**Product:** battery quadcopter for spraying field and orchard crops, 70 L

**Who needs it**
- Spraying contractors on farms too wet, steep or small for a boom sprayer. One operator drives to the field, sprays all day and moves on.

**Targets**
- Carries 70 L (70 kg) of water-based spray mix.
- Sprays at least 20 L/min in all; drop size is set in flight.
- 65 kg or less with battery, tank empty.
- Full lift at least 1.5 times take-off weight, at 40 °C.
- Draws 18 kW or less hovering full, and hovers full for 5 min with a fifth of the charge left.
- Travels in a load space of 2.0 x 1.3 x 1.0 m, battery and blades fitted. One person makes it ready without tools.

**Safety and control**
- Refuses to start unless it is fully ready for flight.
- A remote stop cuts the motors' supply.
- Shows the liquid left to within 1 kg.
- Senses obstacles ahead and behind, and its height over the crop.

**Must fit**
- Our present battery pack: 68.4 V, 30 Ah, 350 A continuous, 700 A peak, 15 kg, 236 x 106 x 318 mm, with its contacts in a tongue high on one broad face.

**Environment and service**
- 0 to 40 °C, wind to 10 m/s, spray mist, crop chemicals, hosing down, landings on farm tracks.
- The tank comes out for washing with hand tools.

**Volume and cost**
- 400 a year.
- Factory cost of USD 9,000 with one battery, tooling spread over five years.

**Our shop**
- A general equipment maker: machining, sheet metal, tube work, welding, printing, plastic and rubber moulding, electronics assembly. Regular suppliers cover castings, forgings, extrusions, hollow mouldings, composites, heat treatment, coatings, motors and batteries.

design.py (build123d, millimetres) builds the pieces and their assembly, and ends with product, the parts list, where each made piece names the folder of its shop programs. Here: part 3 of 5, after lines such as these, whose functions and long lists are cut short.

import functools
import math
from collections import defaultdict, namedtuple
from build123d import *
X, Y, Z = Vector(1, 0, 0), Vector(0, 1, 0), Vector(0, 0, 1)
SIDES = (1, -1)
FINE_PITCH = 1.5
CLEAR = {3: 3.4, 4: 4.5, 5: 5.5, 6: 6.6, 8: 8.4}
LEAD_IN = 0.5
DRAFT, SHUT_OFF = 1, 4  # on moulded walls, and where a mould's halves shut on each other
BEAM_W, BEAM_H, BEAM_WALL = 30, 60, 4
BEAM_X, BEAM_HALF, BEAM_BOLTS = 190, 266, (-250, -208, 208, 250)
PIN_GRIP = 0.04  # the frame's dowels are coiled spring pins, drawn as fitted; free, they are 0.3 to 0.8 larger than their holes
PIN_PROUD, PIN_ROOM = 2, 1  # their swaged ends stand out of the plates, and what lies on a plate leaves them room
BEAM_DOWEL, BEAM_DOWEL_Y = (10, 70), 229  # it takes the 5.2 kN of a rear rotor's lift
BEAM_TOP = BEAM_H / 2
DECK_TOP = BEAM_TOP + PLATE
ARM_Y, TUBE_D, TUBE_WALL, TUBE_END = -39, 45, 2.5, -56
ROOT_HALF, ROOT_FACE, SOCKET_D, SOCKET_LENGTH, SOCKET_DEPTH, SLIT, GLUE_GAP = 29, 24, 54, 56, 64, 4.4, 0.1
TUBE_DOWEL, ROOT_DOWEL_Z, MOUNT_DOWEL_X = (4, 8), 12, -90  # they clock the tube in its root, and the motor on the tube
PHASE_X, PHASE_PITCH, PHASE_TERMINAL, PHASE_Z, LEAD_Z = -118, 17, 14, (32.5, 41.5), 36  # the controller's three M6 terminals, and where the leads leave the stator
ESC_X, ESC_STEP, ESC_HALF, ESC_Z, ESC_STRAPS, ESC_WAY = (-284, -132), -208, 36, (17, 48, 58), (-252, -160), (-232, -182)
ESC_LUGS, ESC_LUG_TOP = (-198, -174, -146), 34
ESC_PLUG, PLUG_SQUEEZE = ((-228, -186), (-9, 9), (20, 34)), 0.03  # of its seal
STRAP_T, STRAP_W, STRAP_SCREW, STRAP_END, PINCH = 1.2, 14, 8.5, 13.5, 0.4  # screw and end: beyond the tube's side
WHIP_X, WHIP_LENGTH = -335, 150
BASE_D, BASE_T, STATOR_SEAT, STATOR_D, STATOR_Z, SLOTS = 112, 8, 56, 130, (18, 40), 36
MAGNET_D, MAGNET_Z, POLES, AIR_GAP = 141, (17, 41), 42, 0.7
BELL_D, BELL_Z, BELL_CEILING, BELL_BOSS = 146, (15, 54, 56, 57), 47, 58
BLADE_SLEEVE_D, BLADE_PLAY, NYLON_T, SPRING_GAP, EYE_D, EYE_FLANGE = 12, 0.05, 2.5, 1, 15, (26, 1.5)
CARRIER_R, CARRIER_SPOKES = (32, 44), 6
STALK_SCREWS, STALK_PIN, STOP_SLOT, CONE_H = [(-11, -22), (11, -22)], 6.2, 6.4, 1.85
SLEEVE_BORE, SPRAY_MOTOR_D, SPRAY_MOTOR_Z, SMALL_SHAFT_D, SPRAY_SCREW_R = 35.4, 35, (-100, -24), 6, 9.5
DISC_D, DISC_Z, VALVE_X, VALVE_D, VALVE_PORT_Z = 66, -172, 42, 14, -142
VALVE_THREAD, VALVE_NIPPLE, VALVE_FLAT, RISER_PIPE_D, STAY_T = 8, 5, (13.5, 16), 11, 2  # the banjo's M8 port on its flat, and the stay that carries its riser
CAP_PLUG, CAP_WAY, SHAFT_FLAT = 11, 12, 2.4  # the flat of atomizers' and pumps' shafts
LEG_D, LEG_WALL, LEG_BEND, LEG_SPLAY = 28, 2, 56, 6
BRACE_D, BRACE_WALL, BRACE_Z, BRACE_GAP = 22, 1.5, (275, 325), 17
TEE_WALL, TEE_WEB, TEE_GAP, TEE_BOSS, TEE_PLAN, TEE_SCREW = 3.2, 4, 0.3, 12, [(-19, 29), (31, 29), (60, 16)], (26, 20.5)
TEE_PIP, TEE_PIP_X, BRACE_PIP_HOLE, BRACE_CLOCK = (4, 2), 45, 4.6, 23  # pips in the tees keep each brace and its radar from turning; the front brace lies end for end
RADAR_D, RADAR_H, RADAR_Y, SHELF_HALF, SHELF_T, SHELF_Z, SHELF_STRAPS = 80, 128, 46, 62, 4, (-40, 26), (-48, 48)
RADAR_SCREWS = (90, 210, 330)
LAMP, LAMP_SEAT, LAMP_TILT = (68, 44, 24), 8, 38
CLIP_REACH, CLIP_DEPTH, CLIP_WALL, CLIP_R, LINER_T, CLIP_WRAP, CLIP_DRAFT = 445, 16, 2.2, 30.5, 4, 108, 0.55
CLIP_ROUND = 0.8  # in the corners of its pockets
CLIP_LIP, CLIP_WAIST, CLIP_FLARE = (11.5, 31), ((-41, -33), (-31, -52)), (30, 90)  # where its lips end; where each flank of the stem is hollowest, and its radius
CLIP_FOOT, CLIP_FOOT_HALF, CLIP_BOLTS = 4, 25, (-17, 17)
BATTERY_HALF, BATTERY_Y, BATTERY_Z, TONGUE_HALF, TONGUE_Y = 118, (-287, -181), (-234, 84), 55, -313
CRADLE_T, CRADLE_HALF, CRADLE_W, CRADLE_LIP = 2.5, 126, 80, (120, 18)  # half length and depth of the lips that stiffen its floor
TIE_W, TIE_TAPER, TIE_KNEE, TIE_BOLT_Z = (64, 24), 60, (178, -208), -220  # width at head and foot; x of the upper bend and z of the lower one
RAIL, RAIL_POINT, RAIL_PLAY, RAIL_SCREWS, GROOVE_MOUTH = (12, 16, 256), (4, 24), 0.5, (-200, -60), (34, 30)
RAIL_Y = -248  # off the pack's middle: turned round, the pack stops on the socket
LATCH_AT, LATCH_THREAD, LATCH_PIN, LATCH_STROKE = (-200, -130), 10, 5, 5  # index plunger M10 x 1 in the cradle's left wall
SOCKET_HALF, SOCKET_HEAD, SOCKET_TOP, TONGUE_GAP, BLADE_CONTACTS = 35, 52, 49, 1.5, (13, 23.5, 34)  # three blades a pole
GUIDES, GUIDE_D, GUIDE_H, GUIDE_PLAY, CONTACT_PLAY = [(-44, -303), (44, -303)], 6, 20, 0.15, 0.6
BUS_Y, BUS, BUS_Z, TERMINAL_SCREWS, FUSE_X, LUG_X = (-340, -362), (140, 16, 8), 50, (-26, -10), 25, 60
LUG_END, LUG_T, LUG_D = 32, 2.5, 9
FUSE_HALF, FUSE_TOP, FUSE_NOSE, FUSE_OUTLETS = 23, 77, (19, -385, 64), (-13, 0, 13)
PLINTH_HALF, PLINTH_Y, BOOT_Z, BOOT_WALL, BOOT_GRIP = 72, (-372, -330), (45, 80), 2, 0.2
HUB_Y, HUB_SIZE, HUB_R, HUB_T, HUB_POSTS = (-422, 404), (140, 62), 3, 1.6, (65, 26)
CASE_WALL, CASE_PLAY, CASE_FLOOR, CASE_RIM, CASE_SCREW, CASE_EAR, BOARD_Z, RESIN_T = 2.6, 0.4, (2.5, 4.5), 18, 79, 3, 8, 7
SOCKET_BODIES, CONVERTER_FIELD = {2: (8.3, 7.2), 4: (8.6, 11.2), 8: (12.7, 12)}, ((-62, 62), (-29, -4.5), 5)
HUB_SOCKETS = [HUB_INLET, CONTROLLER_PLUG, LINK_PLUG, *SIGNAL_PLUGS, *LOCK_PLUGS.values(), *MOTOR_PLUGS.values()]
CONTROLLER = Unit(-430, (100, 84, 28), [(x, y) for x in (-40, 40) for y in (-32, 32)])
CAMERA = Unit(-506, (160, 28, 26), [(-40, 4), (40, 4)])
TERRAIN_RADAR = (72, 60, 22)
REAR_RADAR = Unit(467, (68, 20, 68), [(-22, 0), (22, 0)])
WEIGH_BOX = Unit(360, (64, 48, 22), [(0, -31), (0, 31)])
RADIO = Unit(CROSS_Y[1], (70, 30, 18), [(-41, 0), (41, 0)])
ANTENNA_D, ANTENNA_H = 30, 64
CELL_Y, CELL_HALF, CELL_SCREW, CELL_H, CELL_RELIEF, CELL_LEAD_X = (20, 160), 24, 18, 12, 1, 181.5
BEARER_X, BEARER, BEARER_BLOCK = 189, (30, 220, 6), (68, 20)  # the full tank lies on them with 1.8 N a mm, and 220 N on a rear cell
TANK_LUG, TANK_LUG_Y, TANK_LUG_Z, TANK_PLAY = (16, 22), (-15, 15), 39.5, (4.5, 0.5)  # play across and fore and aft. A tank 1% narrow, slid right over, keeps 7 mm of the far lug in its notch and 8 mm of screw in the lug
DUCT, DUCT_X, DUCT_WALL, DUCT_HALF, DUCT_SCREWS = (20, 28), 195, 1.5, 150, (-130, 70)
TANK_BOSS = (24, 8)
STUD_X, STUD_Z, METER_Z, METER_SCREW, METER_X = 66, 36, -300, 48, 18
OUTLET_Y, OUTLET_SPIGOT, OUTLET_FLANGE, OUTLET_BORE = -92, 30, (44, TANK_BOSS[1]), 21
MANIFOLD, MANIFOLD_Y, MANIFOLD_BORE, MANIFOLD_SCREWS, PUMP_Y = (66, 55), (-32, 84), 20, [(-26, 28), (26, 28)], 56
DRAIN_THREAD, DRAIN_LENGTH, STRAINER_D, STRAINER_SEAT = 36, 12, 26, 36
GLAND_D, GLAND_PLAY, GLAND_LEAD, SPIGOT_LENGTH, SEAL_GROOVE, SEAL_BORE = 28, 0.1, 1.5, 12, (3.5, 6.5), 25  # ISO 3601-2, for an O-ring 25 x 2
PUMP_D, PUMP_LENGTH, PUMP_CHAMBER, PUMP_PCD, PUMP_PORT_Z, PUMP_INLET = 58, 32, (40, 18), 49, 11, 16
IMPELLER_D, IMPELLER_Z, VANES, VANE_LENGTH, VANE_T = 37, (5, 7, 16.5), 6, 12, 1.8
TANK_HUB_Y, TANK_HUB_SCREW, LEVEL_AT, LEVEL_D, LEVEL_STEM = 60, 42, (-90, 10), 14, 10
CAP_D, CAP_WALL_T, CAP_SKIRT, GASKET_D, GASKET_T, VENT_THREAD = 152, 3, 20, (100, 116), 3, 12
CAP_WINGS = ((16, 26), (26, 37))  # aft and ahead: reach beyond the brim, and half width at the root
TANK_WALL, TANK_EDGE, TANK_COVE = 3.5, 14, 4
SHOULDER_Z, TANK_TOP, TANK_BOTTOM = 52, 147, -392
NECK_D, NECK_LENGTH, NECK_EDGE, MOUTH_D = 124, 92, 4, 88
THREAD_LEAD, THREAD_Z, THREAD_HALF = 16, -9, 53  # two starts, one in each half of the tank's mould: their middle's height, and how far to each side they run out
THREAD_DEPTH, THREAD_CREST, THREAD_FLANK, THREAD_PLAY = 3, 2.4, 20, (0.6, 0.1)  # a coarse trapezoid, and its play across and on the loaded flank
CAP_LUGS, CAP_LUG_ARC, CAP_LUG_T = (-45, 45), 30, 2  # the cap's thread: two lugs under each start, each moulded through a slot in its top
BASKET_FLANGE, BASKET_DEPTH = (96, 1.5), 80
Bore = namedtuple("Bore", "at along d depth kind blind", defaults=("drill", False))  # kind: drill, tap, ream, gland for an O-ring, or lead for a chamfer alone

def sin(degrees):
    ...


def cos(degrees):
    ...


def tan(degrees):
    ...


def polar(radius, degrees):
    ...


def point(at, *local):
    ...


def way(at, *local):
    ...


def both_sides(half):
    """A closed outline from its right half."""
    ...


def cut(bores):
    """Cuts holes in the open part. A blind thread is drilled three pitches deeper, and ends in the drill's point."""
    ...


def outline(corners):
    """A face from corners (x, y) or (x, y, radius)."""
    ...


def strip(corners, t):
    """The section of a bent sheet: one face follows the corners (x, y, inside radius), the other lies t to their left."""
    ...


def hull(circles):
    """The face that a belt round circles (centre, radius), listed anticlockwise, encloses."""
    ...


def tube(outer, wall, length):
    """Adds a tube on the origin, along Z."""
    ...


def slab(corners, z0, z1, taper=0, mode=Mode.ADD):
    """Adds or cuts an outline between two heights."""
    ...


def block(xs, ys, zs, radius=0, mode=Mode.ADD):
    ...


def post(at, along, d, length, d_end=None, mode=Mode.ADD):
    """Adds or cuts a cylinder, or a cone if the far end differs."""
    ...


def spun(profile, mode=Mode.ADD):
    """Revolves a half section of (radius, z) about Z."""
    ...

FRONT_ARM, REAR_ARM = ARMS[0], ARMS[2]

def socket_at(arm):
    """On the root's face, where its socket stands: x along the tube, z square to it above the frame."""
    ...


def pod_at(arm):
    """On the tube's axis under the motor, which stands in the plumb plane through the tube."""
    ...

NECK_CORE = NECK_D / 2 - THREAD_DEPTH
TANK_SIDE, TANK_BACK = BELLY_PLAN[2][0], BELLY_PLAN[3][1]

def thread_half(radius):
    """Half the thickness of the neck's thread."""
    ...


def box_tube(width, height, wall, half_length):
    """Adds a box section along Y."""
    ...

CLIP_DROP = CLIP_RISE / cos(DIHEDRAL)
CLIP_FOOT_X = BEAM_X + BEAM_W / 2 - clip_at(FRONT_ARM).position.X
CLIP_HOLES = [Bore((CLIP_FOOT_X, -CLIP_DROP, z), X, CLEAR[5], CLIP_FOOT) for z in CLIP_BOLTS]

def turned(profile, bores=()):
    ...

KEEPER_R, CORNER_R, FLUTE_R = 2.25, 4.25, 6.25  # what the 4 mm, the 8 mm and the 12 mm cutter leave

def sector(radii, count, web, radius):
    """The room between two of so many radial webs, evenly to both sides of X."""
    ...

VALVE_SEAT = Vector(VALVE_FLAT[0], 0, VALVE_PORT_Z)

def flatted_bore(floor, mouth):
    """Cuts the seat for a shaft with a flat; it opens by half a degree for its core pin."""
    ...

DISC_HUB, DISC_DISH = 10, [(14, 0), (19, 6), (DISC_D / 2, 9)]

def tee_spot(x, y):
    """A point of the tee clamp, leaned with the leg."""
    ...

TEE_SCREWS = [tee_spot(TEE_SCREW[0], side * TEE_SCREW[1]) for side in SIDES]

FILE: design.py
@functools.cache
def tee_half():
    """Half a tee clamp: the brace lies along X, the leg leans off Y."""
    leg = Vector(sin(LEG_SPLAY), cos(LEG_SPLAY))
    corners = [(*tee_spot(x, y), 2) for x, y in TEE_PLAN + [(x, -y) for x, y in TEE_PLAN[::-1]]]
    with BuildPart(mode=Mode.PRIVATE) as part:
        block((-40, 80), (-40, 40), (-20, TEE_GAP + TEE_WEB))
        for start, along, d in ((leg * -38, leg, LEG_D), (X * 2, X, BRACE_D)):
            add(Solid.make_cylinder(d / 2 + TEE_WALL, 76, Plane(start, x_dir=-Z, z_dir=along)))
        slab(corners, TEE_GAP, 20, taper=DRAFT, mode=Mode.INTERSECT)
        for start, along, d in ((leg * -50, leg, LEG_D), (X * 2, X, BRACE_D)):
            add(Solid.make_cylinder(d / 2, 100, Plane(start, x_dir=-Z, z_dir=along)), mode=Mode.SUBTRACT)
        post((TEE_PIP_X, 0, BRACE_D / 2 + 0.2), -Z, *TEE_PIP, TEE_PIP[0] - 2 * LEAD_IN)
    return part.part


@functools.cache
def make_tee_clamp_a():
    with BuildPart() as part:
        add(tee_half())
        for spot in TEE_SCREWS:
            post((*spot, 0), Z, CLEAR[4] + 0.2, 6, CLEAR[4], mode=Mode.SUBTRACT)
    return part.part


@functools.cache
def make_tee_clamp_b():
    """The mirrored half, with a boss for each thread-forming screw."""
    with BuildPart() as part:
        add(tee_half())
        for spot in TEE_SCREWS:
            post((*spot, TEE_GAP), Z, 9.4, TEE_BOSS, 9)
            post((*spot, TEE_GAP), Z, 3.5, TEE_BOSS, 3.3, mode=Mode.SUBTRACT)
        mirror(about=Plane.XZ, mode=Mode.REPLACE)
    return part.part


RADAR_SPOTS = [polar(22, angle) + Y * RADAR_Y for angle in RADAR_SCREWS]
SHELF_HOLES = [Bore((x, -BRACE_D / 2, side * (BRACE_D / 2 + STRAP_SCREW)), -Y, 4, SHELF_T, "tap") for x in SHELF_STRAPS for side in SIDES]


@functools.cache
def make_radar_shelf():
    """Origin on its brace's axis."""
    face, (low, top), back = -BRACE_D / 2, SHELF_Z, RADAR_Y + 32
    with BuildPart() as part:
        extrude(Plane.YZ * strip([(back, low, 0), (face, low, SHELF_T), (face, top, 0)], SHELF_T), SHELF_HALF, both=True)
        slab(both_sides([(SHELF_HALF, face - 5), (SHELF_HALF, 8, 5), (24, back, 8)]), low - 5, top, mode=Mode.INTERSECT)
        cut(SHELF_HOLES + [Bore((0, face, 0), -Y, CLEAR[4], SHELF_T)])
        cut([Bore(at + Z * low, -Z, CLEAR[4], SHELF_T) for at in RADAR_SPOTS] + [Bore((0, RADAR_Y, low), -Z, 14, SHELF_T)])
    return part.part


# ---------------------------------------------------------------- arm clips

def round_clip(section):
    """A section (radius, z) swung round the back of the folded tube."""
    return Solid.revolve((Plane.XZ * outline(section)).rotate(Axis.Z, 180 - CLIP_WRAP), 2 * CLIP_WRAP, Axis.Z)


CLIP_HALF, CLIP_SEAT = CLIP_DEPTH / 2, TUBE_D / 2 + LINER_T
CLIP_FOOT_Y = (-CLIP_DROP - CLIP_FOOT_HALF, -CLIP_DROP + CLIP_FOOT_HALF)
CLIP_STEM = [(CLIP_FOOT_X + 1, CLIP_FOOT_Y[1] - 3), (*CLIP_WAIST[0], CLIP_FLARE[0]), tuple(polar(CLIP_R - 0.5, 165))[:2],
             tuple(polar(CLIP_R - 0.5, 280))[:2], (*CLIP_WAIST[1], CLIP_FLARE[1]), (CLIP_FOOT_X + 1, CLIP_FOOT_Y[0] + 2)]

def clip_outline():
    """The C, whose lips turn out as a lead-in, and the stem that flares from it to the beam."""
    jaw = CLIP_R - CLIP_SEAT
    tip = polar(CLIP_SEAT + jaw / 2, 180 - CLIP_WRAP)
    with BuildSketch(mode=Mode.PRIVATE) as side:
        Circle(CLIP_R)
        add(outline(CLIP_STEM))
        Circle(CLIP_SEAT, mode=Mode.SUBTRACT)
        add(outline([(0, 0), (2 * tip.X, -2 * tip.Y), (2 * CLIP_R, 0), (2 * tip.X, 2 * tip.Y)]), mode=Mode.SUBTRACT)
        for end in SIDES:
            add(hull([(Vector(x, end * y), jaw / 2) for x, y in ((tip.X, tip.Y), CLIP_LIP)]))
    return side.sketch.face()


def clip_pocket():
    """What is cored out of each face of the stem, down to its web."""
    with BuildSketch(mode=Mode.PRIVATE) as mouth:
        add(outline(CLIP_STEM))
        Circle(CLIP_R)
        offset(amount=-CLIP_WALL, kind=Kind.INTERSECTION)
        Circle(CLIP_SEAT + CLIP_WALL, mode=Mode.SUBTRACT)
        split(bisect_by=Plane.YZ.offset(CLIP_FOOT_X + CLIP_FOOT + 0.2), keep=Keep.TOP)
        offset(amount=-CLIP_ROUND)
        offset(amount=CLIP_ROUND)
    with BuildPart(mode=Mode.PRIVATE) as room:
        extrude(mouth.sketch, CLIP_HALF, dir=Z, taper=CLIP_DRAFT)
        fillet(room.edges().group_by(Axis.Z)[-1], CLIP_ROUND - 0.2)
    return room.part.moved(Location((0, 0, -CLIP_HALF - CLIP_WALL / 2))).mirror(Plane.XY)


@functools.cache
def make_arm_clip():
    """A slim C on a flared stem of I section, with a lozenge foot; drafted both ways from its middle."""
    (near, far), reach, lean = CLIP_FOOT_Y, CLIP_FOOT_HALF - 1, tan(CLIP_DRAFT)
    lozenge = [(near, 0), (near + 0.2, CLIP_HALF + 2), (-CLIP_DROP - 6, reach, 5), (-CLIP_DROP + 6, reach, 5), (far - 0.2, CLIP_HALF + 2), (far, 0)]
    plate = [(CLIP_FOOT_X, 0), (CLIP_FOOT_X + CLIP_FOOT + CLIP_BOLTS[1] * lean - 0.02, 0), (CLIP_FOOT_X + CLIP_FOOT - (reach - CLIP_BOLTS[1]) * lean - 0.02, reach), (CLIP_FOOT_X, reach)]
    with BuildPart() as part:
        extrude(Plane.YZ.offset(CLIP_FOOT_X) * outline(lozenge), 2 * CLIP_FOOT, dir=X)
        extrude(Plane.XZ.offset(-near) * outline(plate), far - near, dir=Y, mode=Mode.INTERSECT)
        extrude(clip_outline(), CLIP_HALF, dir=Z, taper=CLIP_DRAFT)
        add(clip_pocket(), mode=Mode.SUBTRACT)
        mirror(about=Plane.XY)
        cut([hole._replace(depth=CLIP_FOOT + 1) for hole in CLIP_HOLES])
    return part.part


@functools.cache
def make_clip_liner():
    """Its lips reach past the tube's middle, and give as the arm is pushed in."""
    with BuildPart() as part:
        add(round_clip([(TUBE_D / 2, -CLIP_HALF), (CLIP_SEAT, -CLIP_HALF), (CLIP_SEAT, CLIP_HALF), (TUBE_D / 2, CLIP_HALF)]))
    return part.part


# ---------------------------------------------------------------- battery seat, bus bars, board, ducts

BATTERY_MIDDLE = sum(BATTERY_Y) / 2
CRADLE_Y = (BEAM_BOLTS[0] + BEAM_BOLTS[1]) / 2


@functools.cache
def make_battery_cradle():
    under = -DECK_TOP
    half = [(BEAM_X + 14, under, 0), (CRADLE_HALF, under, CRADLE_T), (CRADLE_HALF, BATTERY_Z[0], CRADLE_T)]
    with BuildPart() as part:
        extrude(Plane.XZ.offset(-CRADLE_Y) * strip(both_sides(half), CRADLE_T), CRADLE_W / 2, both=True)
        (long, deep), edge, floor = CRADLE_LIP, CRADLE_Y + CRADLE_W / 2, BATTERY_Z[0] - CRADLE_T
        lip = extrude(Plane.YZ * strip([(edge - 1, floor, 0), (edge + CRADLE_T, floor, CRADLE_T), (edge + CRADLE_T, BATTERY_Z[0] - deep, 0)], CRADLE_T), long, both=True, mode=Mode.PRIVATE)
        add([lip, lip.mirror(Plane.XZ.offset(-CRADLE_Y))])
        cut([Bore((side * BEAM_X, y, under), -Z, CLEAR[6], CRADLE_T) for side in SIDES for y in BEAM_BOLTS[:2]])
        cut([Bore((side * BEAM_X, -BEAM_DOWEL_Y, under), -Z, BEAM_DOWEL[0] + PIN_ROOM, CRADLE_T) for side in SIDES])
        cut([Bore((side * CRADLE_HALF, RAIL_Y, z), X * side, CLEAR[4], CRADLE_T) for side in SIDES for z in RAIL_SCREWS])
        cut([Bore((side * CRADLE_HALF, CRADLE_Y, TIE_BOLT_Z), X * side, CLEAR[6], CRADLE_T) for side in SIDES])
        cut([Bore((-CRADLE_HALF, *LATCH_AT), -X, LATCH_THREAD + 0.2, CRADLE_T)])
        with BuildSketch(Plane.XY.offset(BATTERY_Z[0])):
            with Locations((0, CRADLE_Y)), GridLocations(72, 0, 3, 1):
                RectangleRounded(54, 44, 10)
        extrude(amount=-CRADLE_T, mode=Mode.SUBTRACT)
    return part.part


TIE_TOP, TIE_WALL = -DECK_TOP - CRADLE_T, CRADLE_HALF + CRADLE_T


@functools.cache
def make_cradle_tie():
    """A diagonal from two beam bolts to the cradle's lower corner. On two of them the pack sags 0.02 mm and bounces at 110 Hz; the rotors give 20 to 38 Hz."""
    (head, foot), (knee_x, knee_z), low = TIE_W, TIE_KNEE, TIE_BOLT_Z - 10
    with BuildPart() as part:
        extrude(Plane.XZ * strip([(BEAM_X + 14, TIE_TOP, 0), (knee_x, TIE_TOP, CRADLE_T), (TIE_WALL, knee_z, CRADLE_T), (TIE_WALL, low, 0)], CRADLE_T), head / 2, both=True)
        slope = Plane((knee_x, 0, TIE_TOP), x_dir=Y, z_dir=Y.cross(Vector(TIE_WALL - knee_x, 0, knee_z - TIE_TOP)))
        for side in SIDES:
            flank = [(side * head / 2, 10), (side * foot / 2, 10 + TIE_TAPER, 40), (side * foot / 2, -low), (side * head / 2, -low)]
            extrude(slope * outline(flank), 20, both=True, mode=Mode.SUBTRACT)
        cut([Bore((BEAM_X, y - CRADLE_Y, TIE_TOP), -Z, CLEAR[6], CRADLE_T) for y in BEAM_BOLTS[:2]] + [Bore((TIE_WALL, 0, TIE_BOLT_Z), X, CLEAR[6], CRADLE_T)])
    return part.part


RAIL_FOOT, RAIL_LEAD = BATTERY_Z[0] + 6, 30
RAIL_HOLES = [Bore((0, 0, z - RAIL_FOOT), -X, 3.3, RAIL[0]) for z in RAIL_SCREWS]


@functools.cache
def make_battery_rail():
    """It reaches up to the deck, and its top is pointed both ways as a lead-in for the battery's groove."""
    (thick, wide, long), (tip, taper) = RAIL, RAIL_POINT
    lead = thick / 2 * tan(RAIL_LEAD)
    with BuildPart() as part:
        extrude(Plane.XZ * outline([(-thick, 0), (0, 0), (0, long + lead), (-thick, long - lead)]), wide / 2, both=True)
        extrude(Plane.YZ * outline(both_sides([(wide / 2, 0), (wide / 2, long + lead - taper), (tip / 2, long + lead)])), thick, dir=-X, mode=Mode.INTERSECT)
        cut(RAIL_HOLES)
    return part.part


BUS_TOP = BUS_Z + BUS[2]
BUS_HOLES = [*(Bore((x, 0, BUS[2]), -Z, CLEAR[6], BUS[2]) for x in TERMINAL_SCREWS), *(Bore((x, 0, BUS[2]), -Z, 6, BUS[2], "tap") for x in (-LUG_X, FUSE_X, LUG_X))]


@functools.cache
def make_bus_bar():
    """Bolted copper on copper to its terminal, clear of the socket's plastic, and tapped for the lugs and the fuse block."""
    with BuildPart() as part:
        with BuildSketch():
            Rectangle(*BUS[:2])
        extrude(amount=BUS[2])
        cut(BUS_HOLES)
    return part.part


def plinth(outset):
    """The outline of the socket's terminal block."""
    return both_sides([(PLINTH_HALF + outset, y, 2.5 + outset) for y in (PLINTH_Y[0] - outset, PLINTH_Y[1] + outset)])


def boot_body(inset):
    with BuildPart(mode=Mode.PRIVATE) as body:
        slab(plinth(BOOT_WALL - BOOT_GRIP - inset), BOOT_Z[0], BOOT_Z[1] - inset, taper=DRAFT)
    return body.part


def boot_windows():
    """Slots that close round the lugs' sleeves and the fuse block's nose."""
    def slot(middle, half, top, radius=0):
        low = BOOT_Z[0] - 1
        lean = (top - low) * tan(SHUT_OFF)
        return outline([(middle - half - lean, low), (middle + half + lean, low), (middle + half, top, radius), (middle - half, top, radius)])

    lugs = [Solid.extrude(Plane.YZ.offset(side * (PLINTH_HALF - 3)) * slot(y, LUG_D / 2, BUS_TOP + LUG_T + LUG_D, LUG_D / 2 - 0.5), X * side * 8) for y in BUS_Y for side in SIDES]
    return [*lugs, Solid.extrude(Plane.XZ.offset(-PLINTH_Y[0] - 3) * slot(FUSE_X, FUSE_NOSE[0], FUSE_NOSE[2]), -Y * 8)]


@functools.cache
def make_bus_boot():
    """A silicone hood that grips the terminal block, and keeps spray and fingers off everything live."""
    with BuildPart() as part:
        add(boot_body(0))
        add(boot_body(BOOT_WALL), mode=Mode.SUBTRACT)
        add(boot_windows(), mode=Mode.SUBTRACT)
    return part.part


@functools.cache
def make_hub_board():
    with BuildPart() as part:
        with BuildSketch():
            RectangleRounded(*HUB_SIZE, HUB_R)
            with GridLocations(2 * HUB_POSTS[0], 2 * HUB_POSTS[1], 2, 2):
                Circle(3.2 / 2, mode=Mode.SUBTRACT)
        extrude(amount=HUB_T)
    return part.part


def case_plan(outset):
    x, y = (size / 2 + outset for size in HUB_SIZE)
    return both_sides([(x, -y, HUB_R + outset), (x, y, HUB_R + outset)])


CASE_POSTS = [(side * HUB_POSTS[0], row * HUB_POSTS[1]) for side in SIDES for row in SIDES]
BOARD_TOP, PEG_H = BOARD_Z + HUB_T, HUB_T + 1


@functools.cache
def make_hub_case():
    """A potting tray with an ear at each end. The board lies on four pegs, and the floor stands clear of the deck's screw heads."""
    under, floor = CASE_FLOOR
    with BuildPart() as part:
        slab(case_plan(CASE_PLAY + CASE_WALL), 0, CASE_RIM, taper=DRAFT)
        slab(both_sides([(CASE_SCREW + 6, -7, 5), (CASE_SCREW + 6, 7, 5)]), 0, CASE_EAR, taper=DRAFT)
        slab(case_plan(CASE_PLAY), 0, under, taper=DRAFT, mode=Mode.SUBTRACT)
        slab(case_plan(CASE_PLAY), floor, CASE_RIM, taper=-DRAFT, mode=Mode.SUBTRACT)
        fillet(part.edges().filter_by_position(Axis.Z, under, under) + part.edges().filter_by_position(Axis.Z, floor, floor), CASE_WALL / 2)
        for spot in CASE_POSTS:
            post((*spot, floor), Z, 5, BOARD_Z - floor, 4.8)
            post((*spot, BOARD_Z), Z, 3, PEG_H, 2.8)
        cut([Bore((side * CASE_SCREW, 0, 0), Z, CLEAR[4], CASE_EAR) for side in SIDES])
    return part.part


@functools.cache
def make_hub_potting():
    """It fills the tray up to the sockets' collars."""
    xs, ys, high = CONVERTER_FIELD
    with BuildPart() as part:
        slab(case_plan(CASE_PLAY), CASE_FLOOR[1], BOARD_TOP + RESIN_T, taper=-DRAFT)
        split(bisect_by=Plane.XY.offset(BOARD_TOP), keep=Keep.TOP)
        block(xs, ys, (BOARD_TOP, BOARD_TOP + high), mode=Mode.SUBTRACT)
        for spot in CASE_POSTS:
            post((*spot, BOARD_Z), Z, 3, PEG_H, mode=Mode.SUBTRACT)
        for x, y, pins in HUB_SOCKETS:
            with Locations((x, y, BOARD_TOP)):
                Box(*SOCKET_BODIES[pins], 2 * RESIN_T, mode=Mode.SUBTRACT)
    return part.part


DUCT_HOLES = [Bore((0, y, side * DUCT[1] / 2), -Z * side, d, DUCT_WALL) for y in DUCT_SCREWS for side, d in ((1, CLEAR[4]), (-1, 9))]


@functools.cache
def make_cable_duct():
    with BuildPart() as part:
        box_tube(*DUCT, DUCT_WALL, DUCT_HALF)
        cut(DUCT_HOLES)
    return part.part


# ---------------------------------------------------------------- tank fittings and pumps

BEARER_Y, BEARER_SEAT = sum(CELL_Y) / 2, 3
BEARER_NOTCH = (TANK_SIDE + TANK_LUG[1] + TANK_PLAY[0] - BEARER_X, TANK_LUG_Y[1] + TANK_LUG[0] / 2 + TANK_PLAY[1])
BEARER_PINS = [Bore((BEARER[0] / 2, y, TANK_LUG_Z - SHOULDER_Z), -X, 6, BEARER[0] / 2 - BEARER_NOTCH[0], "tap") for y in TANK_LUG_Y]
BEARER_HOLES = [Bore((0, y - BEARER_Y, 0), -Z, d, depth) for y in CELL_Y for d, depth in ((CLEAR[5], BEARER[2]), (11, BEARER_SEAT))]


@functools.cache
def make_tank_bearer():
    """It lies on two load cells and touches nothing else of the frame; origin on its top, at the notch that the tank's lug drops into."""
    (wide, long, thick), (boss, deep), (floor, half) = BEARER, BEARER_BLOCK, BEARER_NOTCH
    with BuildPart() as part:
        block((-wide / 2, wide / 2), (-long / 2, long / 2), (-thick, 0))
        block((-wide / 2, wide / 2), (-boss / 2, boss / 2), (-deep, -thick))
        block((-wide, floor), (-half, half), (-deep, 0), CORNER_R, mode=Mode.SUBTRACT)
        cut(BEARER_HOLES + BEARER_PINS)
    return part.part


LUG_HOLES = [Bore((0, y, TANK_LUG[1]), -Z, 7, 19) for y in TANK_LUG_Y]


@functools.cache
def make_tank_lug():
    """Hot-plate welded on the tank's side. Two screws' tips stand free in its holes, and only keep the tank from jumping out."""
    with BuildPart() as part:
        with BuildSketch():
            SlotCenterToCenter(TANK_LUG_Y[1] - TANK_LUG_Y[0], TANK_LUG[0], rotation=90)
        extrude(amount=TANK_LUG[1])
        cut(LUG_HOLES)
    return part.part


def spigot(shoulder, way=1):
    """From a shoulder to its tip: it plugs into a gland of the tee, with a groove for the O-ring."""
    r, (near, far) = (GLAND_D - GLAND_PLAY) / 2, SEAL_GROOVE
    return [(radius, shoulder + way * along) for radius, along in ((r, 0), (r, near), (SEAL_BORE / 2, near), (SEAL_BORE / 2, far), (r, far), (r, SPIGOT_LENGTH - 1), (r - 1, SPIGOT_LENGTH))]


OUTLET_TIP = -OUTLET_FLANGE[1] - SPIGOT_LENGTH
OUTLET_PROFILE = [(OUTLET_BORE / 2, TANK_WALL), (OUTLET_SPIGOT / 2 - LEAD_IN, TANK_WALL), (OUTLET_SPIGOT / 2, TANK_WALL - LEAD_IN), (OUTLET_SPIGOT / 2, 0), (OUTLET_FLANGE[0] / 2, 0), (OUTLET_FLANGE[0] / 2, -OUTLET_FLANGE[1]),
                  *spigot(-OUTLET_FLANGE[1], -1), (OUTLET_BORE / 2, OUTLET_TIP)]


@functools.cache
def make_tank_outlet():
    return turned(OUTLET_PROFILE)


PUMP_SCREWS = [polar(PUMP_PCD / 2, angle) for angle in range(45, 360, 90)]
DRAIN_AT = Y * MANIFOLD_Y[0]
DRAIN_TAP = Bore(DRAIN_AT, Y, DRAIN_THREAD, DRAIN_LENGTH + 2.5, "tap")
STRAINER_ROOM = [Bore(DRAIN_AT, Y, DRAIN_THREAD - FINE_PITCH, STRAINER_SEAT - MANIFOLD_Y[0]), Bore(DRAIN_AT, Y, MANIFOLD_BORE, PUMP_Y - MANIFOLD_Y[0], blind=True)]
MANIFOLD_HOLES = [Bore(Z * MANIFOLD[1] / 2, -Z, GLAND_D, 20, "gland"), *(Bore((*spot, MANIFOLD[1] / 2), -Z, CLEAR[5], MANIFOLD[1]) for spot in MANIFOLD_SCREWS),
                  Bore((MANIFOLD[0] / 2, PUMP_Y, 0), -X, MANIFOLD_BORE, MANIFOLD[0]),
                  *(Bore((side * MANIFOLD[0] / 2, PUMP_Y, 0), -X * side, GLAND_D, SPIGOT_LENGTH + 1, "gland") for side in SIDES),
                  *(Bore((side * MANIFOLD[0] / 2, PUMP_Y + at.X, at.Y), -X * side, 4, 10.5, "tap", True) for side in SIDES for at in PUMP_SCREWS)]


@functools.cache
def make_outlet_tee():
    """Origin under the tank's outlet. The liquid passes the strainer from outside, so the cap at the front drains the tank and flushes the mesh."""
    with BuildPart() as part:
        with BuildSketch(Plane.XZ.offset(-MANIFOLD_Y[0])):
            Rectangle(*MANIFOLD)
        extrude(amount=MANIFOLD_Y[1] - MANIFOLD_Y[0], dir=Y)
        cut([DRAIN_TAP, *STRAINER_ROOM, *MANIFOLD_HOLES])
    return part.part


PUMP_PROFILE = [(PUMP_CHAMBER[0] / 2 + LEAD_IN, 0), (PUMP_D / 2, 0), (PUMP_D / 2, PUMP_LENGTH - LEAD_IN), (PUMP_D / 2 - LEAD_IN, PUMP_LENGTH), *spigot(PUMP_LENGTH),
                (PUMP_INLET / 2, PUMP_LENGTH + SPIGOT_LENGTH), (PUMP_INLET / 2, PUMP_CHAMBER[1]), (PUMP_CHAMBER[0] / 2, PUMP_CHAMBER[1]), (PUMP_CHAMBER[0] / 2, LEAD_IN)]
FITTING_THREAD = 12
PUMP_HOLES = [*(Bore(at, Z, CLEAR[4], PUMP_LENGTH) for at in PUMP_SCREWS), Bore((PUMP_D / 2, 0, PUMP_PORT_Z), -X, FITTING_THREAD, 12, "tap")]


@functools.cache
def make_pump_housing():
    return turned(PUMP_PROFILE, PUMP_HOLES)


PUMP_SHAFT_END, IMPELLER_HUB = 13, 15


@functools.cache
def make_impeller():
    back, face, tips = IMPELLER_Z
    with BuildPart() as part:
        post((0, 0, back), Z, IMPELLER_D, face - back)
        spun([(0, back), (6.2, back), (6.2, face), (5.2, face, 0.9), (5, IMPELLER_HUB), (0, IMPELLER_HUB)])
        section = both_sides([(VANE_T / 2 + 1, face - 1), (VANE_T / 2 + 1, face), (VANE_T / 2, face, 0.9), (VANE_T / 2 - (tips - face) * tan(DRAFT), tips)])
        ends = both_sides([(VANE_LENGTH / 2, face), (VANE_LENGTH / 2 - (tips - face) * tan(DRAFT), tips)])
        vane = Solid.extrude(Plane.YZ.offset(-VANE_LENGTH) * outline(section), X * 2 * VANE_LENGTH) & Solid.extrude(Plane.XZ.offset(-VANE_LENGTH) * outline(ends), -Y * 2 * VANE_LENGTH)
        add([vane.moved(Location((11.5, 0, 0), (0, 0, -25))).rotate(Axis.Z, angle) for angle in range(0, 360, 360 // VANES)])
        flatted_bore(PUMP_SHAFT_END, back)
        cut([Bore(Z * PUMP_SHAFT_END, Z, CLEAR[3], IMPELLER_HUB - PUMP_SHAFT_END)])
    return part.part


CAP_SEAT = GASKET_T - 0.7  # the gasket as squeezed
CAP_TOP, CAP_BORE, CAP_CREST = CAP_SEAT + CAP_WALL_T, NECK_D / 2 + THREAD_PLAY[0], NECK_CORE + THREAD_PLAY[0]
CAP_LUG_TOP = -thread_half(CAP_CREST) - THREAD_PLAY[1]  # from the middle of the neck's thread; the gasket draws the lugs up under it
CAP_LUG_AT = [Location((0, 0, THREAD_Z + THREAD_LEAD * angle / 360), (0, 0, start + angle)) for start in (0, 180) for angle in CAP_LUGS]
VENT_HOLE = Bore(Z * (CAP_TOP + 4), -Z, VENT_THREAD, CAP_WALL_T + 4, "tap")


def cap_slots():
    """The pins that reach down through the cap's top to its lugs."""
    def section(z, rise):
        shut, half = rise * tan(SHUT_OFF), CAP_LUG_ARC / 2 + 0.5
        with BuildSketch(Plane.XY.offset(z + rise), mode=Mode.PRIVATE) as ring:
            Circle(CAP_BORE + 0.5 + rise * tan(DRAFT / 2))
            Circle(CAP_CREST - 0.2 - shut, mode=Mode.SUBTRACT)
            add(outline([(-shut / sin(half), 0), *((CAP_D - shut / sin(half), side * CAP_D * tan(half)) for side in SIDES)]), mode=Mode.INTERSECT)
        return ring.sketch.face().outer_wire()

    foot = CAP_LUG_TOP - CAP_LUG_T / 2
    return [at * Solid.make_loft([section(foot, 0), section(foot, CAP_TOP + 5 - at.position.Z - foot)], ruled=True) for at in CAP_LUG_AT]


def cap_lug():
    """A short length of thread, leaned to the helix."""
    back, low = CAP_BORE + 1.5, CAP_LUG_TOP - CAP_LUG_T
    section = outline([(CAP_CREST, CAP_LUG_TOP), (back, -thread_half(back) - THREAD_PLAY[1]), (back, low - 1), (CAP_CREST + 0.1, low)])
    lug = Solid.revolve((Plane.XZ * section).rotate(Axis.Z, -CAP_LUG_ARC / 2), CAP_LUG_ARC, Axis.Z)
    return lug.rotate(Axis.X, math.degrees(THREAD_LEAD / math.pi / (NECK_CORE + CAP_BORE)))


@functools.cache
def make_filler_cap():
    """Origin on the neck's top. A brim with ribs and two thumb wings; a bar to turn it by; a boss for the vent; a lip that the gasket is stretched over."""
    r, w, low, lip = CAP_BORE, CAP_WALL_T, -CAP_SKIRT, GASKET_D[0] / 2 + 1.1
    with BuildPart() as part:
        spun([(VENT_THREAD / 2, CAP_SEAT), (lip - 1.8, CAP_SEAT), (lip - 1.7, 0.5), (lip, 0.5), (lip, CAP_SEAT), (r, CAP_SEAT), (r + 0.2, low + 1), (r + 1, low),
              (CAP_D / 2, low), (CAP_D / 2 - 0.1, low + w), (r + w + 0.4, low + w), (r + w, CAP_TOP + 4), (r + 1.2, CAP_TOP + 4), (r + 1, CAP_TOP),
              (VENT_THREAD / 2 + w, CAP_TOP), (VENT_THREAD / 2 + w - 0.2, CAP_TOP + 4), (VENT_THREAD / 2, CAP_TOP + 4)])
        rib = Solid.extrude_taper(Face.make_rect(10, 2.4, Plane((r + 7, 0, low + w))), Z * (CAP_SKIRT - 2), 2)
        add([rib.rotate(Axis.Z, angle) for angle in range(15, 360, 30)])
        bar = Solid.extrude_taper(Face.make_rect(40, 3, Plane((38, 0, CAP_TOP))), Z * 12, 2)
        add([bar, bar.rotate(Axis.Z, 180)])
        spun([(30, CAP_TOP), (32.4, CAP_TOP), (32.2, CAP_TOP + 4), (30.2, CAP_TOP + 4)])
        for side, (reach, root) in zip(SIDES, CAP_WINGS):
            heel, tip = side * (r + 2), side * (CAP_D / 2 + reach)
            slab([(heel, root), (tip, 12, 6), (tip, -12, 6), (heel, -root)], low, low + w)
        add(cap_slots(), mode=Mode.SUBTRACT)
        add([at * cap_lug() for at in CAP_LUG_AT])
    return part.part


@functools.cache
def make_cap_gasket():
    with BuildPart() as part:
        tube(GASKET_D[1], (GASKET_D[1] - GASKET_D[0]) / 2, GASKET_T)
    return part.part


# ---------------------------------------------------------------- standard parts

SCREW_HEADS = {"ISO4762": {3: (5.5, 3), 4: (7, 4), 5: (8.5, 5), 6: (10, 6)}, "ISO7380": {3: (5.7, 1.65), 4: (7.6, 2.2), 5: (9.5, 2.75), 6: (10.5, 3.3), 8: (14, 4.4)}, "TAPPING": {4.2: (8, 3.5)}}
LOCK_NUTS = {5: (8, 4.7, 6.2), 6: (10, 5.2, 7)}  # across flats, height of the hexagon, height in all


@functools.cache
def make_screw(standard, d, length):
    head, high = SCREW_HEADS[standard][d]
    top = [(head / 2, 0.9 * high), (0.45 * head, high)] if standard == "ISO4762" else [(head / 2, 0.15 * high), (0.43 * head, 0.5 * high), (0.25 * head, high)]
    tip = [(0.4, -length), (d / 2, 0.8 * d - length)] if standard == "TAPPING" else [(0.4 * d, -length), (d / 2, 0.1 * d - length)]
    with BuildPart() as part:
        spun([(0, -length), *tip, (d / 2, 0), (head / 2, 0), *top, (0, high)])
        with BuildSketch(Plane.XY.offset(high)):
            RegularPolygon((0.42 if standard == "ISO4762" else 0.31) * d, 6, major_radius=False)
        extrude(amount=-0.55 * high, mode=Mode.SUBTRACT)
    return part.part


def hexagon(flats, z0, z1):
    slab([tuple(polar(flats / 2 / cos(30), angle))[:2] for angle in range(0, 360, 60)], z0, z1)


@functools.cache
def make_nut(d, flats, hexagon_height, height):
    with BuildPart() as part:
        hexagon(flats, 0, hexagon_height)
        post((0, 0, 0), Z, 0.9 * flats, height)
        post((0, 0, 0), Z, d, height, mode=Mode.SUBTRACT)
    return part.part


@functools.cache
def make_ring(bore, outer, z0, z1):
    """Washers, bearing rings and inserts."""
    return turned([(bore / 2, z0), (outer / 2, z0), (outer / 2, z1), (bore / 2, z1)])


@functools.cache
def make_disc_spring():
    """DIN 2093 C 25, 1.6 high when free; its rim presses on the bush with 560 N, and still with 300 N after 0.4 mm of wear."""
    t, low = 0.7, -0.1
    return turned([(6.1, SPRING_GAP - t), (12, low), (12.5, low), (12.5, low + t), (6.6, SPRING_GAP), (6.1, SPRING_GAP)])


@functools.cache
def make_conical_washer():
    """DIN 6796 M6, as its screw sets it."""
    return turned([(3.2, CONE_H - 1.5), (6.5, 0), (7, 0), (7, 1.5), (4, CONE_H), (3.2, CONE_H)])


@functools.cache
def make_dowel(d, length):
    return turned([(0, 0), (d / 2 - 0.3, 0), (d / 2, 0.6), (d / 2, length - 0.6), (d / 2 - 0.3, length), (0, length)])


@functools.cache
def make_spring_pin(d, length):
    """ISO 8750, swaged at both ends over a quarter of its diameter."""
    r, bore, nose, swage = (d + PIN_GRIP) / 2, 0.3 * d, d / 2 - 0.3, d / 4
    return turned([(bore, 0), (nose, 0), (r, swage), (r, length - swage), (nose, length), (bore, length)])


@functools.cache
def make_open_ring(bore, outer, thick, gap):
    """E-clips and circlips."""
    with BuildPart() as part:
        add(make_ring(bore, outer, 0, thick))
        block((0, outer), (-gap / 2, gap / 2), (0, thick), mode=Mode.SUBTRACT)
    return part.part


@functools.cache
def make_o_ring(bore, cord):
    with BuildPart() as part:
        Torus((bore + cord) / 2, cord / 2)
    return part.part


@functools.cache
def make_grommet(hole, deep):
    r = hole / 2
    return turned([(r - 1.8, -deep), (r + 0.1, -deep), (r + 0.1, 0), (r + 2, 0), (r + 2, 1.5, 1), (r - 1.8, 1.5, 1)])


@functools.cache
def make_set_screw(d, length):
    with BuildPart() as part:
        spun([(0, 0), (d / 2, 0), (d / 2, 0.1 * d - length), (0.4 * d, -length), (0, -length)])
        with BuildSketch():
            RegularPolygon(d / 4, 6, major_radius=False)
        extrude(amount=-0.6 * d, mode=Mode.SUBTRACT)
    return part.part


@functools.cache
def make_tank_boss():
    """Origin on the face that is welded."""
    d, high = TANK_BOSS
    return turned([(0, 0), (d / 2, 0), (d / 2, 3), (d / 2 - 5, high), (2.5, high), (2.5, 0.5), (0, 0.5)])


# ---------------------------------------------------------------- bought units

def arm_tube(arm):
    """Along X, ending short of the motor's axis, with the slot for the controller's plug, holes for the dowels of a right or a left arm and, at the rear, the whip's hole."""
    start, socket = SOCKET_LENGTH - SOCKET_DEPTH - arm.length, pod_at(arm).inverse() * socket_at(arm)
    out = way(socket, Y * arm.end)
    dowels = [(X * MOUNT_DOWEL_X, Z), *((point(socket, X * ROOT_DOWEL_Z), Vector(0, side * out.Y, out.Z)) for side in SIDES)]
    with BuildPart() as part:
        post((start, 0, 0), X, TUBE_D, TUBE_END - start)
        post((start, 0, 0), X, TUBE_D - 2 * TUBE_WALL, TUBE_END - start, mode=Mode.SUBTRACT)
        block(ESC_WAY, (-11, 11), (0, TUBE_D), 10, mode=Mode.SUBTRACT)
        cut([Bore(at, along, TUBE_DOWEL[0] + 0.02, TUBE_D) for at, along in dowels])
        if arm.end > 0:
            cut([Bore((WHIP_X, 0, 0), -Z, 8 + GLUE_GAP, TUBE_D)])
    return part.part


@functools.cache
def make_front_arm_tube():
    return arm_tube(FRONT_ARM)


@functools.cache
def make_rear_arm_tube():
    return arm_tube(REAR_ARM)


STATOR_TERMINAL = -62


@functools.cache
def make_stator():
    """Laminations on a spoked carrier, a coil on each tooth."""
    (low, high), r, (hub, yoke) = STATOR_Z, STATOR_D / 2, CARRIER_R
    with BuildPart() as part:
        spun([(STATOR_SEAT / 2 + GLUE_GAP / 2, low), (r, low), (r, high), (yoke, high), (yoke, low + 8), (hub, low + 8), (hub, high - 2), (STATOR_SEAT / 2 + GLUE_GAP / 2, high - 2)])
        with BuildSketch(Plane.XY.offset(low)):
            with PolarLocations(0, CARRIER_SPOKES):
                add(sector((hub + 0.5, yoke - 0.5), CARRIER_SPOKES, 8, 4))
        extrude(amount=high - low, mode=Mode.SUBTRACT)
        with PolarLocations(r - 7, SLOTS, 180 / SLOTS):
            Box(16, 2, 2 * high + 2, mode=Mode.SUBTRACT)
        with Locations((0, 0, (low + high) / 2)), PolarLocations(r - 9.5, SLOTS):
            Box(13, 6, high - low + 5)
        for end, half, zs in ((-47, 9, (BASE_T + 0.2, low - 1)), (-BASE_D / 2 - 1, PHASE_PITCH + 5, (0.2, BELL_Z[0] - 1))):
            block((STATOR_TERMINAL, end), (-half, half), zs)
    return part.part


@functools.cache
def make_magnet_ring():
    inner = STATOR_D / 2 + AIR_GAP
    with BuildPart() as part:
        add(make_ring(2 * inner, MAGNET_D, *MAGNET_Z))
        with PolarLocations(inner, POLES):
            Box(5, 1.5, 2 * MAGNET_Z[1] + 2, mode=Mode.SUBTRACT)
    return part.part


ESC_HOLES = [Bore((x, side * (TUBE_D / 2 + STRAP_SCREW), ESC_Z[0]), Z, 4, 9, "tap") for x in ESC_STRAPS for side in SIDES]


def plug_plan(inset):
    (x0, x1), (y0, y1) = ((low + inset, high - inset) for low, high in ESC_PLUG[:2])
    return [(x0, y0, 2), (x1, y0, 2), (x1, y1, 2), (x0 + 5, y1), (x0, y1 - 5)]


@functools.cache
def make_speed_controller():
    """A potted case that straddles the tube; its ribbed end holds the capacitors, and its lid is screwed to lugs along both sides."""
    low, back, top = ESC_Z
    with BuildPart() as part:
        for (x0, x1), height, half in (((ESC_STEP, ESC_X[1]), back, ESC_HALF - 0.5), ((ESC_X[0], ESC_STEP), top - 2, ESC_HALF)):
            extrude(Plane.YZ.offset(x0) * outline(both_sides([(half, low), (half, height, 7)])), x1 - x0, dir=X)
        for x in (ESC_X[0] + 2, ESC_X[0] + 22, ESC_X[0] + 46, ESC_STEP - 6, ESC_X[1] - 8):
            height = top if x < ESC_STEP else back + 2
            extrude(Plane.YZ.offset(x) * outline(both_sides([(ESC_HALF + 2, low), (ESC_HALF + 2, height, 8)])), 6, dir=X)
        for x, y in ((x, side * ESC_HALF) for x in ESC_LUGS for side in SIDES):
            post((x, y, low), Z, 8, ESC_LUG_TOP - low)
            post((x, y, ESC_LUG_TOP), Z, 5.5, 2.5)
        post((ESC_X[0], 0, 0), X, TUBE_D, ESC_X[1] - ESC_X[0], mode=Mode.SUBTRACT)
        slab(plug_plan(PLUG_SQUEEZE), *ESC_PLUG[2], mode=Mode.SUBTRACT)
        cut(ESC_HOLES)
    return part.part


PHASE_SPOTS = [Vector(PHASE_X, k * PHASE_PITCH, PHASE_Z[1]) for k in (-1, 0, 1)]
PHASE_HOLE = Bore((0, 0, 0), -Z, 6, PHASE_Z[1] - PHASE_Z[0], "tap")


@functools.cache
def make_phase_terminal():
    """Origin on its top, which stands proud of the plastic."""
    with BuildPart() as part:
        Box(PHASE_TERMINAL, PHASE_TERMINAL, PHASE_HOLE.depth, align=(Align.CENTER, Align.CENTER, Align.MAX))
        cut([PHASE_HOLE])
    return part.part


@functools.cache
def make_terminal_block():
    """The controller's insulating nose, which reaches over the saddle, with a wall between each two phases."""
    (low, top), half, end = PHASE_Z, PHASE_PITCH + PHASE_TERMINAL / 2 + 1, PHASE_X + PHASE_TERMINAL / 2 + 2
    with BuildPart() as part:
        block((ESC_X[1], end), (-half, half), (low - 1, top - 0.5))
        for side in SIDES:
            block((PHASE_X - PHASE_TERMINAL / 2, end), (side * PHASE_PITCH / 2 - 1, side * PHASE_PITCH / 2 + 1), (top - 0.5, top + 6))
        with Locations(PHASE_SPOTS):
            Box(PHASE_TERMINAL, PHASE_TERMINAL, top - low, align=(Align.CENTER, Align.CENTER, Align.MAX), mode=Mode.SUBTRACT)
    return part.part


@functools.cache
def make_controller_plug():
    """The arm's leads end in it; one cut corner keys it in the controller's underside."""
    with BuildPart() as part:
        slab(plug_plan(0), *ESC_PLUG[2])
    return part.part


@functools.cache
def make_whip():
    under = -TUBE_D / 2
    return turned([(0, under + 6), (4, under + 6), (4, under), (6.5, under), (6, under - 18), (4, under - 26), (3.4, under - WHIP_LENGTH + 2), (2, under - WHIP_LENGTH), (0, under - WHIP_LENGTH)])


@functools.cache
def make_antenna():
    r = ANTENNA_D / 2
    return turned([(0, -14), (5, -14), (5, 0), (r, 0), (r, ANTENNA_H, 5), (0, ANTENNA_H)])

@functools.cache
def make_lock_sensor():
    """Origin on the face that it is screwed to."""
    with BuildPart() as part:
        block((-12, 12), (-6, 6), (0, 6), 2)
        cut([Bore((0, 0, 0), Z, CLEAR[3], 6)])
    return part.part


SPRAY_MOTOR_HOLES = [Bore((0, side * SPRAY_SCREW_R, SPRAY_MOTOR_Z[0]), Z, 3, 7, "tap") for side in SIDES]
SPRAY_SHAFT_HOLES = [Bore((0, 0, DISC_Z + 2), Z, 3, 9, "tap")]


def motor_case(d, z0, z1, rotor, shaft):
    """A can from its front face z0 to z1, hollow for its rotor."""
    way = math.copysign(1, z1 - z0)
    return [(shaft / 2 + 0.05, z0), (d / 2, z0), (d / 2, z1, 2), (0, z1), (0, z1 - way * 20), (rotor / 2 + 0.3, z1 - way * 20), (rotor / 2 + 0.3, z0 + way * 10), (shaft / 2 + 0.05, z0 + way * 10)]


@functools.cache
def make_atomizer_motor():
    return turned(motor_case(SPRAY_MOTOR_D, *SPRAY_MOTOR_Z, 18, SMALL_SHAFT_D), SPRAY_MOTOR_HOLES)


@functools.cache
def make_atomizer_rotor():
    low, high, r = SPRAY_MOTOR_Z[0] + 10.1, SPRAY_MOTOR_Z[1] - 20.1, SMALL_SHAFT_D / 2
    with BuildPart() as part:
        spun([(0, DISC_Z + 2), (r, DISC_Z + 2), (r, low), (9, low), (9, high), (0, high)])
        block((SHAFT_FLAT, r + 1), (-r, r), (DISC_Z + 2, DISC_Z + DISC_HUB + 1), mode=Mode.SUBTRACT)
        cut(SPRAY_SHAFT_HOLES)
    return part.part


VALVE_TOP = 6


@functools.cache
def make_spray_valve():
    """A spring-loaded anti-drip valve in a riser pipe, which swivels on a banjo bolt until that is tight; origin on the atomizer's top."""
    r, low = VALVE_D / 2, VALVE_PORT_Z
    with BuildPart() as part:
        post((VALVE_X, 0, low - 8), Z, RISER_PIPE_D, VALVE_TOP - low + 8)
        post((VALVE_X, 0, low + 34), Z, 2 * r + 2, 62)
        post((VALVE_X, 0, -24), Z, 2 * r + 1, 12)
        post(VALVE_SEAT, X, 12, VALVE_X - VALVE_SEAT.X + 14)
        post(VALVE_SEAT, -X, VALVE_THREAD, VALVE_NIPPLE)
        with BuildSketch(Plane((VALVE_X + 14, 0, low), z_dir=X)):
            RegularPolygon(6.5, 6, major_radius=False)
        extrude(amount=6)
        post((VALVE_X, 0, low), Z, 6, VALVE_TOP - low, mode=Mode.SUBTRACT)
        post((0, 0, low), X, 5, VALVE_X, mode=Mode.SUBTRACT)
    return part.part


PUMP_MOTOR_END, PUMP_GROOVE = -58, (0.6, 3.3)
PUMP_SHAFT_HOLES = [Bore(Z * PUMP_SHAFT_END, -Z, 3, 8, "tap")]


@functools.cache
def make_pump_motor():
    with BuildPart() as part:
        spun(motor_case(PUMP_CHAMBER[0], 4, PUMP_MOTOR_END, 20, SMALL_SHAFT_D))
        add(make_ring(30, PUMP_D, -4, 0))
        add(make_ring(PUMP_CHAMBER[0] - 3, PUMP_D, *PUMP_GROOVE), mode=Mode.SUBTRACT)
        cut([Bore(at, -Z, CLEAR[4], 4) for at in PUMP_SCREWS])
    return part.part


@functools.cache
def make_pump_rotor():
    r, front, back = SMALL_SHAFT_D / 2, -6.1, PUMP_MOTOR_END + 20.1
    with BuildPart() as part:
        spun([(0, PUMP_SHAFT_END), (r, PUMP_SHAFT_END), (r, front), (10, front), (10, back), (0, back)])
        block((SHAFT_FLAT, r + 1), (-r, r), (IMPELLER_Z[0] - 0.5, PUMP_SHAFT_END), mode=Mode.SUBTRACT)
        cut(PUMP_SHAFT_HOLES)
    return part.part


FITTING_LENGTH = 22


@functools.cache
def make_hose_fitting():
    with BuildPart() as part:
        spun([(4, -8), (FITTING_THREAD / 2, -8), (FITTING_THREAD / 2, 0), (8, 0), (8, FITTING_LENGTH - 4), (6.5, FITTING_LENGTH - 4), (6.5, FITTING_LENGTH), (4, FITTING_LENGTH)])
        hexagon(17, 0, 8)
        post((0, 0, 0), Z, 8, 8, mode=Mode.SUBTRACT)
    return part.part


@functools.cache
def make_plug(thread, length, head, height):
    with BuildPart() as part:
        post((0, 0, 0), -Z, thread, length)
        hexagon(head, 0, height)
    return part.part


@functools.cache
def make_drain_plug():
    """The strainer's cap, turned by hand."""
    with BuildPart() as part:
        post((0, 0, 0), -Z, DRAIN_THREAD, DRAIN_LENGTH)
        post((0, 0, 0), Z, DRAIN_THREAD + 10, 5)
        block((-DRAIN_THREAD / 2 - 4, DRAIN_THREAD / 2 + 4), (-3, 3), (5, 18), 2)
    return part.part


@functools.cache
def make_strainer():
    """A mesh thimble that the cap holds in its seat; origin on that seat."""
    r, neck, end = STRAINER_D / 2, MANIFOLD_BORE / 2 - 0.05, STRAINER_SEAT - MANIFOLD_Y[0] - DRAIN_LENGTH
    with BuildPart() as part:
        spun([(neck - 1, -6), (neck, -6), (neck, 0), (r, 0), (r, end), (0, end), (0, end - 1), (r - 1, end - 1), (r - 1, 1), (neck - 1, 1)])
        with Locations((0, 0, end / 2)), PolarLocations(r, 6):
            Box(6, 9, end - 10, mode=Mode.SUBTRACT)
    return part.part


@functools.cache
def make_filler_basket():
    """Origin on the neck's top."""
    (flange, thick), r = BASKET_FLANGE, MOUTH_D / 2 - 0.5
    with BuildPart() as part:
        spun([(flange / 2, thick), (flange / 2, 0), (r, 0), (r - 7, -BASKET_DEPTH), (0, -BASKET_DEPTH), (0, 1.2 - BASKET_DEPTH), (r - 8.2, 1.2 - BASKET_DEPTH), (r - 1.2, thick)])
        with Locations((0, 0, -BASKET_DEPTH / 2 - 4)), PolarLocations(r, 6):
            Box(32, 28, BASKET_DEPTH - 20, mode=Mode.SUBTRACT)
    return part.part


METER_HALF, METER_OUT = 46, 16


@functools.cache
def make_flow_meter():
    """Origin on its back; z off the tank's wall, y along the flow."""
    with BuildPart() as part:
        block((-METER_SCREW - 8, METER_SCREW + 8), (-12, 12), (0, 3), 5)
        for side in SIDES:
            post((side * METER_X, 0, 0), Z, 2 * METER_X - 1, 2 * METER_OUT)
            post((side * METER_X, -METER_HALF, METER_OUT), Y, 14, 2 * METER_HALF)
            post((side * METER_X, -METER_HALF, METER_OUT), Y, 7, 2 * METER_HALF, mode=Mode.SUBTRACT)
        cut([Bore((side * METER_SCREW, 0, 0), Z, CLEAR[5], 3) for side in SIDES])
    return part.part


@functools.cache
def make_level_switch():
    return turned([(0, 12), (10, 12), (11, 2), (LEVEL_STEM / 2, 2), (LEVEL_STEM / 2, -8), (3, -9), (3, -20), (4.5, -20), (4.5, -38), (3, -38), (3, -46), (0, -46)])


@functools.cache
def make_level_seal():
    """The switch's stem spreads it in the tank's bottom."""
    return turned([(LEVEL_STEM / 2 - 0.2, 2), (11, 2), (11, 0), (LEVEL_D / 2 + 0.2, 0), (LEVEL_D / 2 + 0.2, -7), (LEVEL_STEM / 2 - 0.2, -7)])


def eared_box(size, ear, screw):
    """A sealed box on z = 0, with an ear at each end along Y."""
    with BuildPart() as part:
        block((-size[0] / 2, size[0] / 2), (-size[1] / 2, size[1] / 2), (0, size[2]), 5)
        block((-8, 8), (-ear - 6, ear + 6), (0, 3), 4)
        cut([Bore((0, side * ear, 0), Z, CLEAR[screw], 3) for side in SIDES])
    return part.part


TANK_HUB = (64, 68, 24)


@functools.cache
def make_tank_hub():
    return eared_box(TANK_HUB, TANK_HUB_SCREW, 5)


@functools.cache
def make_weighing_box():
    return eared_box(WEIGH_BOX.size, WEIGH_BOX.screws[1][1], 3)


def unit_holes(unit):
    return [Bore((*spot, 0), Z, 4, 8, "tap") for spot in unit.screws]


def unit_box(unit, radius):
    """Adds a unit's case; z = 0 is the face that lies on the deck."""
    x, y, z = unit.size
    block((-x / 2, x / 2), (-y / 2, y / 2), (0, z), radius)
    cut(unit_holes(unit))


@functools.cache
def make_flight_controller():
    _, long, high = CONTROLLER.size
    with BuildPart() as part:
        unit_box(CONTROLLER, 6)
        with Locations((0, 0, high)), GridLocations(7, 0, 12, 1):
            Box(4, long, 16, mode=Mode.SUBTRACT)
    return part.part


@functools.cache
def make_camera():
    """A lens between two fill lamps."""
    _, deep, high = CAMERA.size
    with BuildPart() as part:
        unit_box(CAMERA, 8)
        for x, d in ((-52, 18), (0, 20), (52, 18)):
            post((x, -deep / 2, high / 2), Y, d, 3, d - 6, mode=Mode.SUBTRACT)
    return part.part


@functools.cache
def make_rear_radar():
    with BuildPart() as part:
        unit_box(REAR_RADAR, 5)
    return part.part


@functools.cache
def make_radio():
    wide, deep, high = RADIO.size
    return eared_box((deep, wide, high), RADIO.screws[1][0], 4)


RADAR_HOLES = [Bore(at - Y * RADAR_Y, -Z, 4, 8, "tap") for at in RADAR_SPOTS]


@functools.cache
def make_front_radar():
    r = RADAR_D / 2
    return turned([(0, 0), (r - 2, 0), (r - 2, -16), (r, -17), (r, -RADAR_H, 10), (0, -RADAR_H)], RADAR_HOLES)


@functools.cache
def make_terrain_radar():
    """It hangs under the rear brace, and looks plumb down."""
    x, y, z = TERRAIN_RADAR
    with BuildPart() as part:
        block((-x / 2, x / 2), (-y / 2, y / 2), (-z, 0), 5)
        cut(RADAR_HOLES)
    return part.part


LAMP_FACE = Location((0, 22, 44), (-LAMP_TILT, 0, 0))
LAMP_HOLES = [Bore((side * (LEG_D / 2 + STRAP_SCREW), 0, LAMP_SEAT), Z, 4, 9, "tap") for side in SIDES]


def lamp_pane(margin, z0, z1):
    x, y = LAMP[0] / 2 - margin, LAMP[1] / 2 - margin
    return LAMP_FACE * Solid.extrude(outline(both_sides([(x, -y, 15 - margin), (x, y, 15 - margin)])).moved(Location((0, 0, z0))), Z * (z1 - z0))


@functools.cache
def make_lamp():
    with BuildPart() as part:
        extrude(Plane.YZ * outline([(-9, LAMP_SEAT), (9, LAMP_SEAT), (20, 22), (6, 34), (-9, 22)]), LEG_D / 2 + STRAP_END, both=True)
        add(lamp_pane(0, -LAMP[2] + 6, 0))
        add(lamp_pane(8, -3, 1), mode=Mode.SUBTRACT)
        post((0, -30, 0), Y, LEG_D, 100, mode=Mode.SUBTRACT)
        cut(LAMP_HOLES)
    return part.part


@functools.cache
def make_lamp_lens():
    with BuildPart() as part:
        add(lamp_pane(8, -3, 0))
    return part.part


CELL_TOP = SHOULDER_Z - BEARER[2] - BEAM_TOP
CELL_BUTTON = Bore((BEARER_X - BEAM_X, 0, CELL_TOP), -Z, 5, 9, "tap")


@functools.cache
def make_load_cell():
    """On the right beam as drawn: a bridge, screwed down at both ends, whose free middle carries the bearer on a button."""
    with BuildPart() as part:
        block((-BEAM_W / 2, BEAM_W / 2), (-CELL_HALF, CELL_HALF), (0, CELL_H), 2)
        block((-BEAM_W, BEAM_W), (6 - CELL_SCREW, CELL_SCREW - 6), (0, CELL_RELIEF), mode=Mode.SUBTRACT)
        post(CELL_BUTTON.at, -Z, 16, CELL_TOP - CELL_H)
        cut([Bore((0, side * CELL_SCREW, 0), Z, CLEAR[4], CELL_H) for side in SIDES] + [CELL_BUTTON])
    return part.part


SOCKET_HOLES = [Bore((*spot, DECK_TOP), Z, 4, 9, "tap") for spot in GUIDES]
STRAP_Z = (38, 42)


POLE_BLADES = [[side * x for x in BLADE_CONTACTS] for side in (-1, 1)]  # plus, minus


def contacts(pole, across=0, along=0, top=SOCKET_TOP + 14):
    """A pole's blades or, with room across and along them, their slots."""
    return [Solid.make_box(3 + 2 * across, 13 + 2 * along, top - SOCKET_TOP, Plane((x - 1.5 - across, TONGUE_Y + 4 - along, SOCKET_TOP))) for x in POLE_BLADES[pole]]
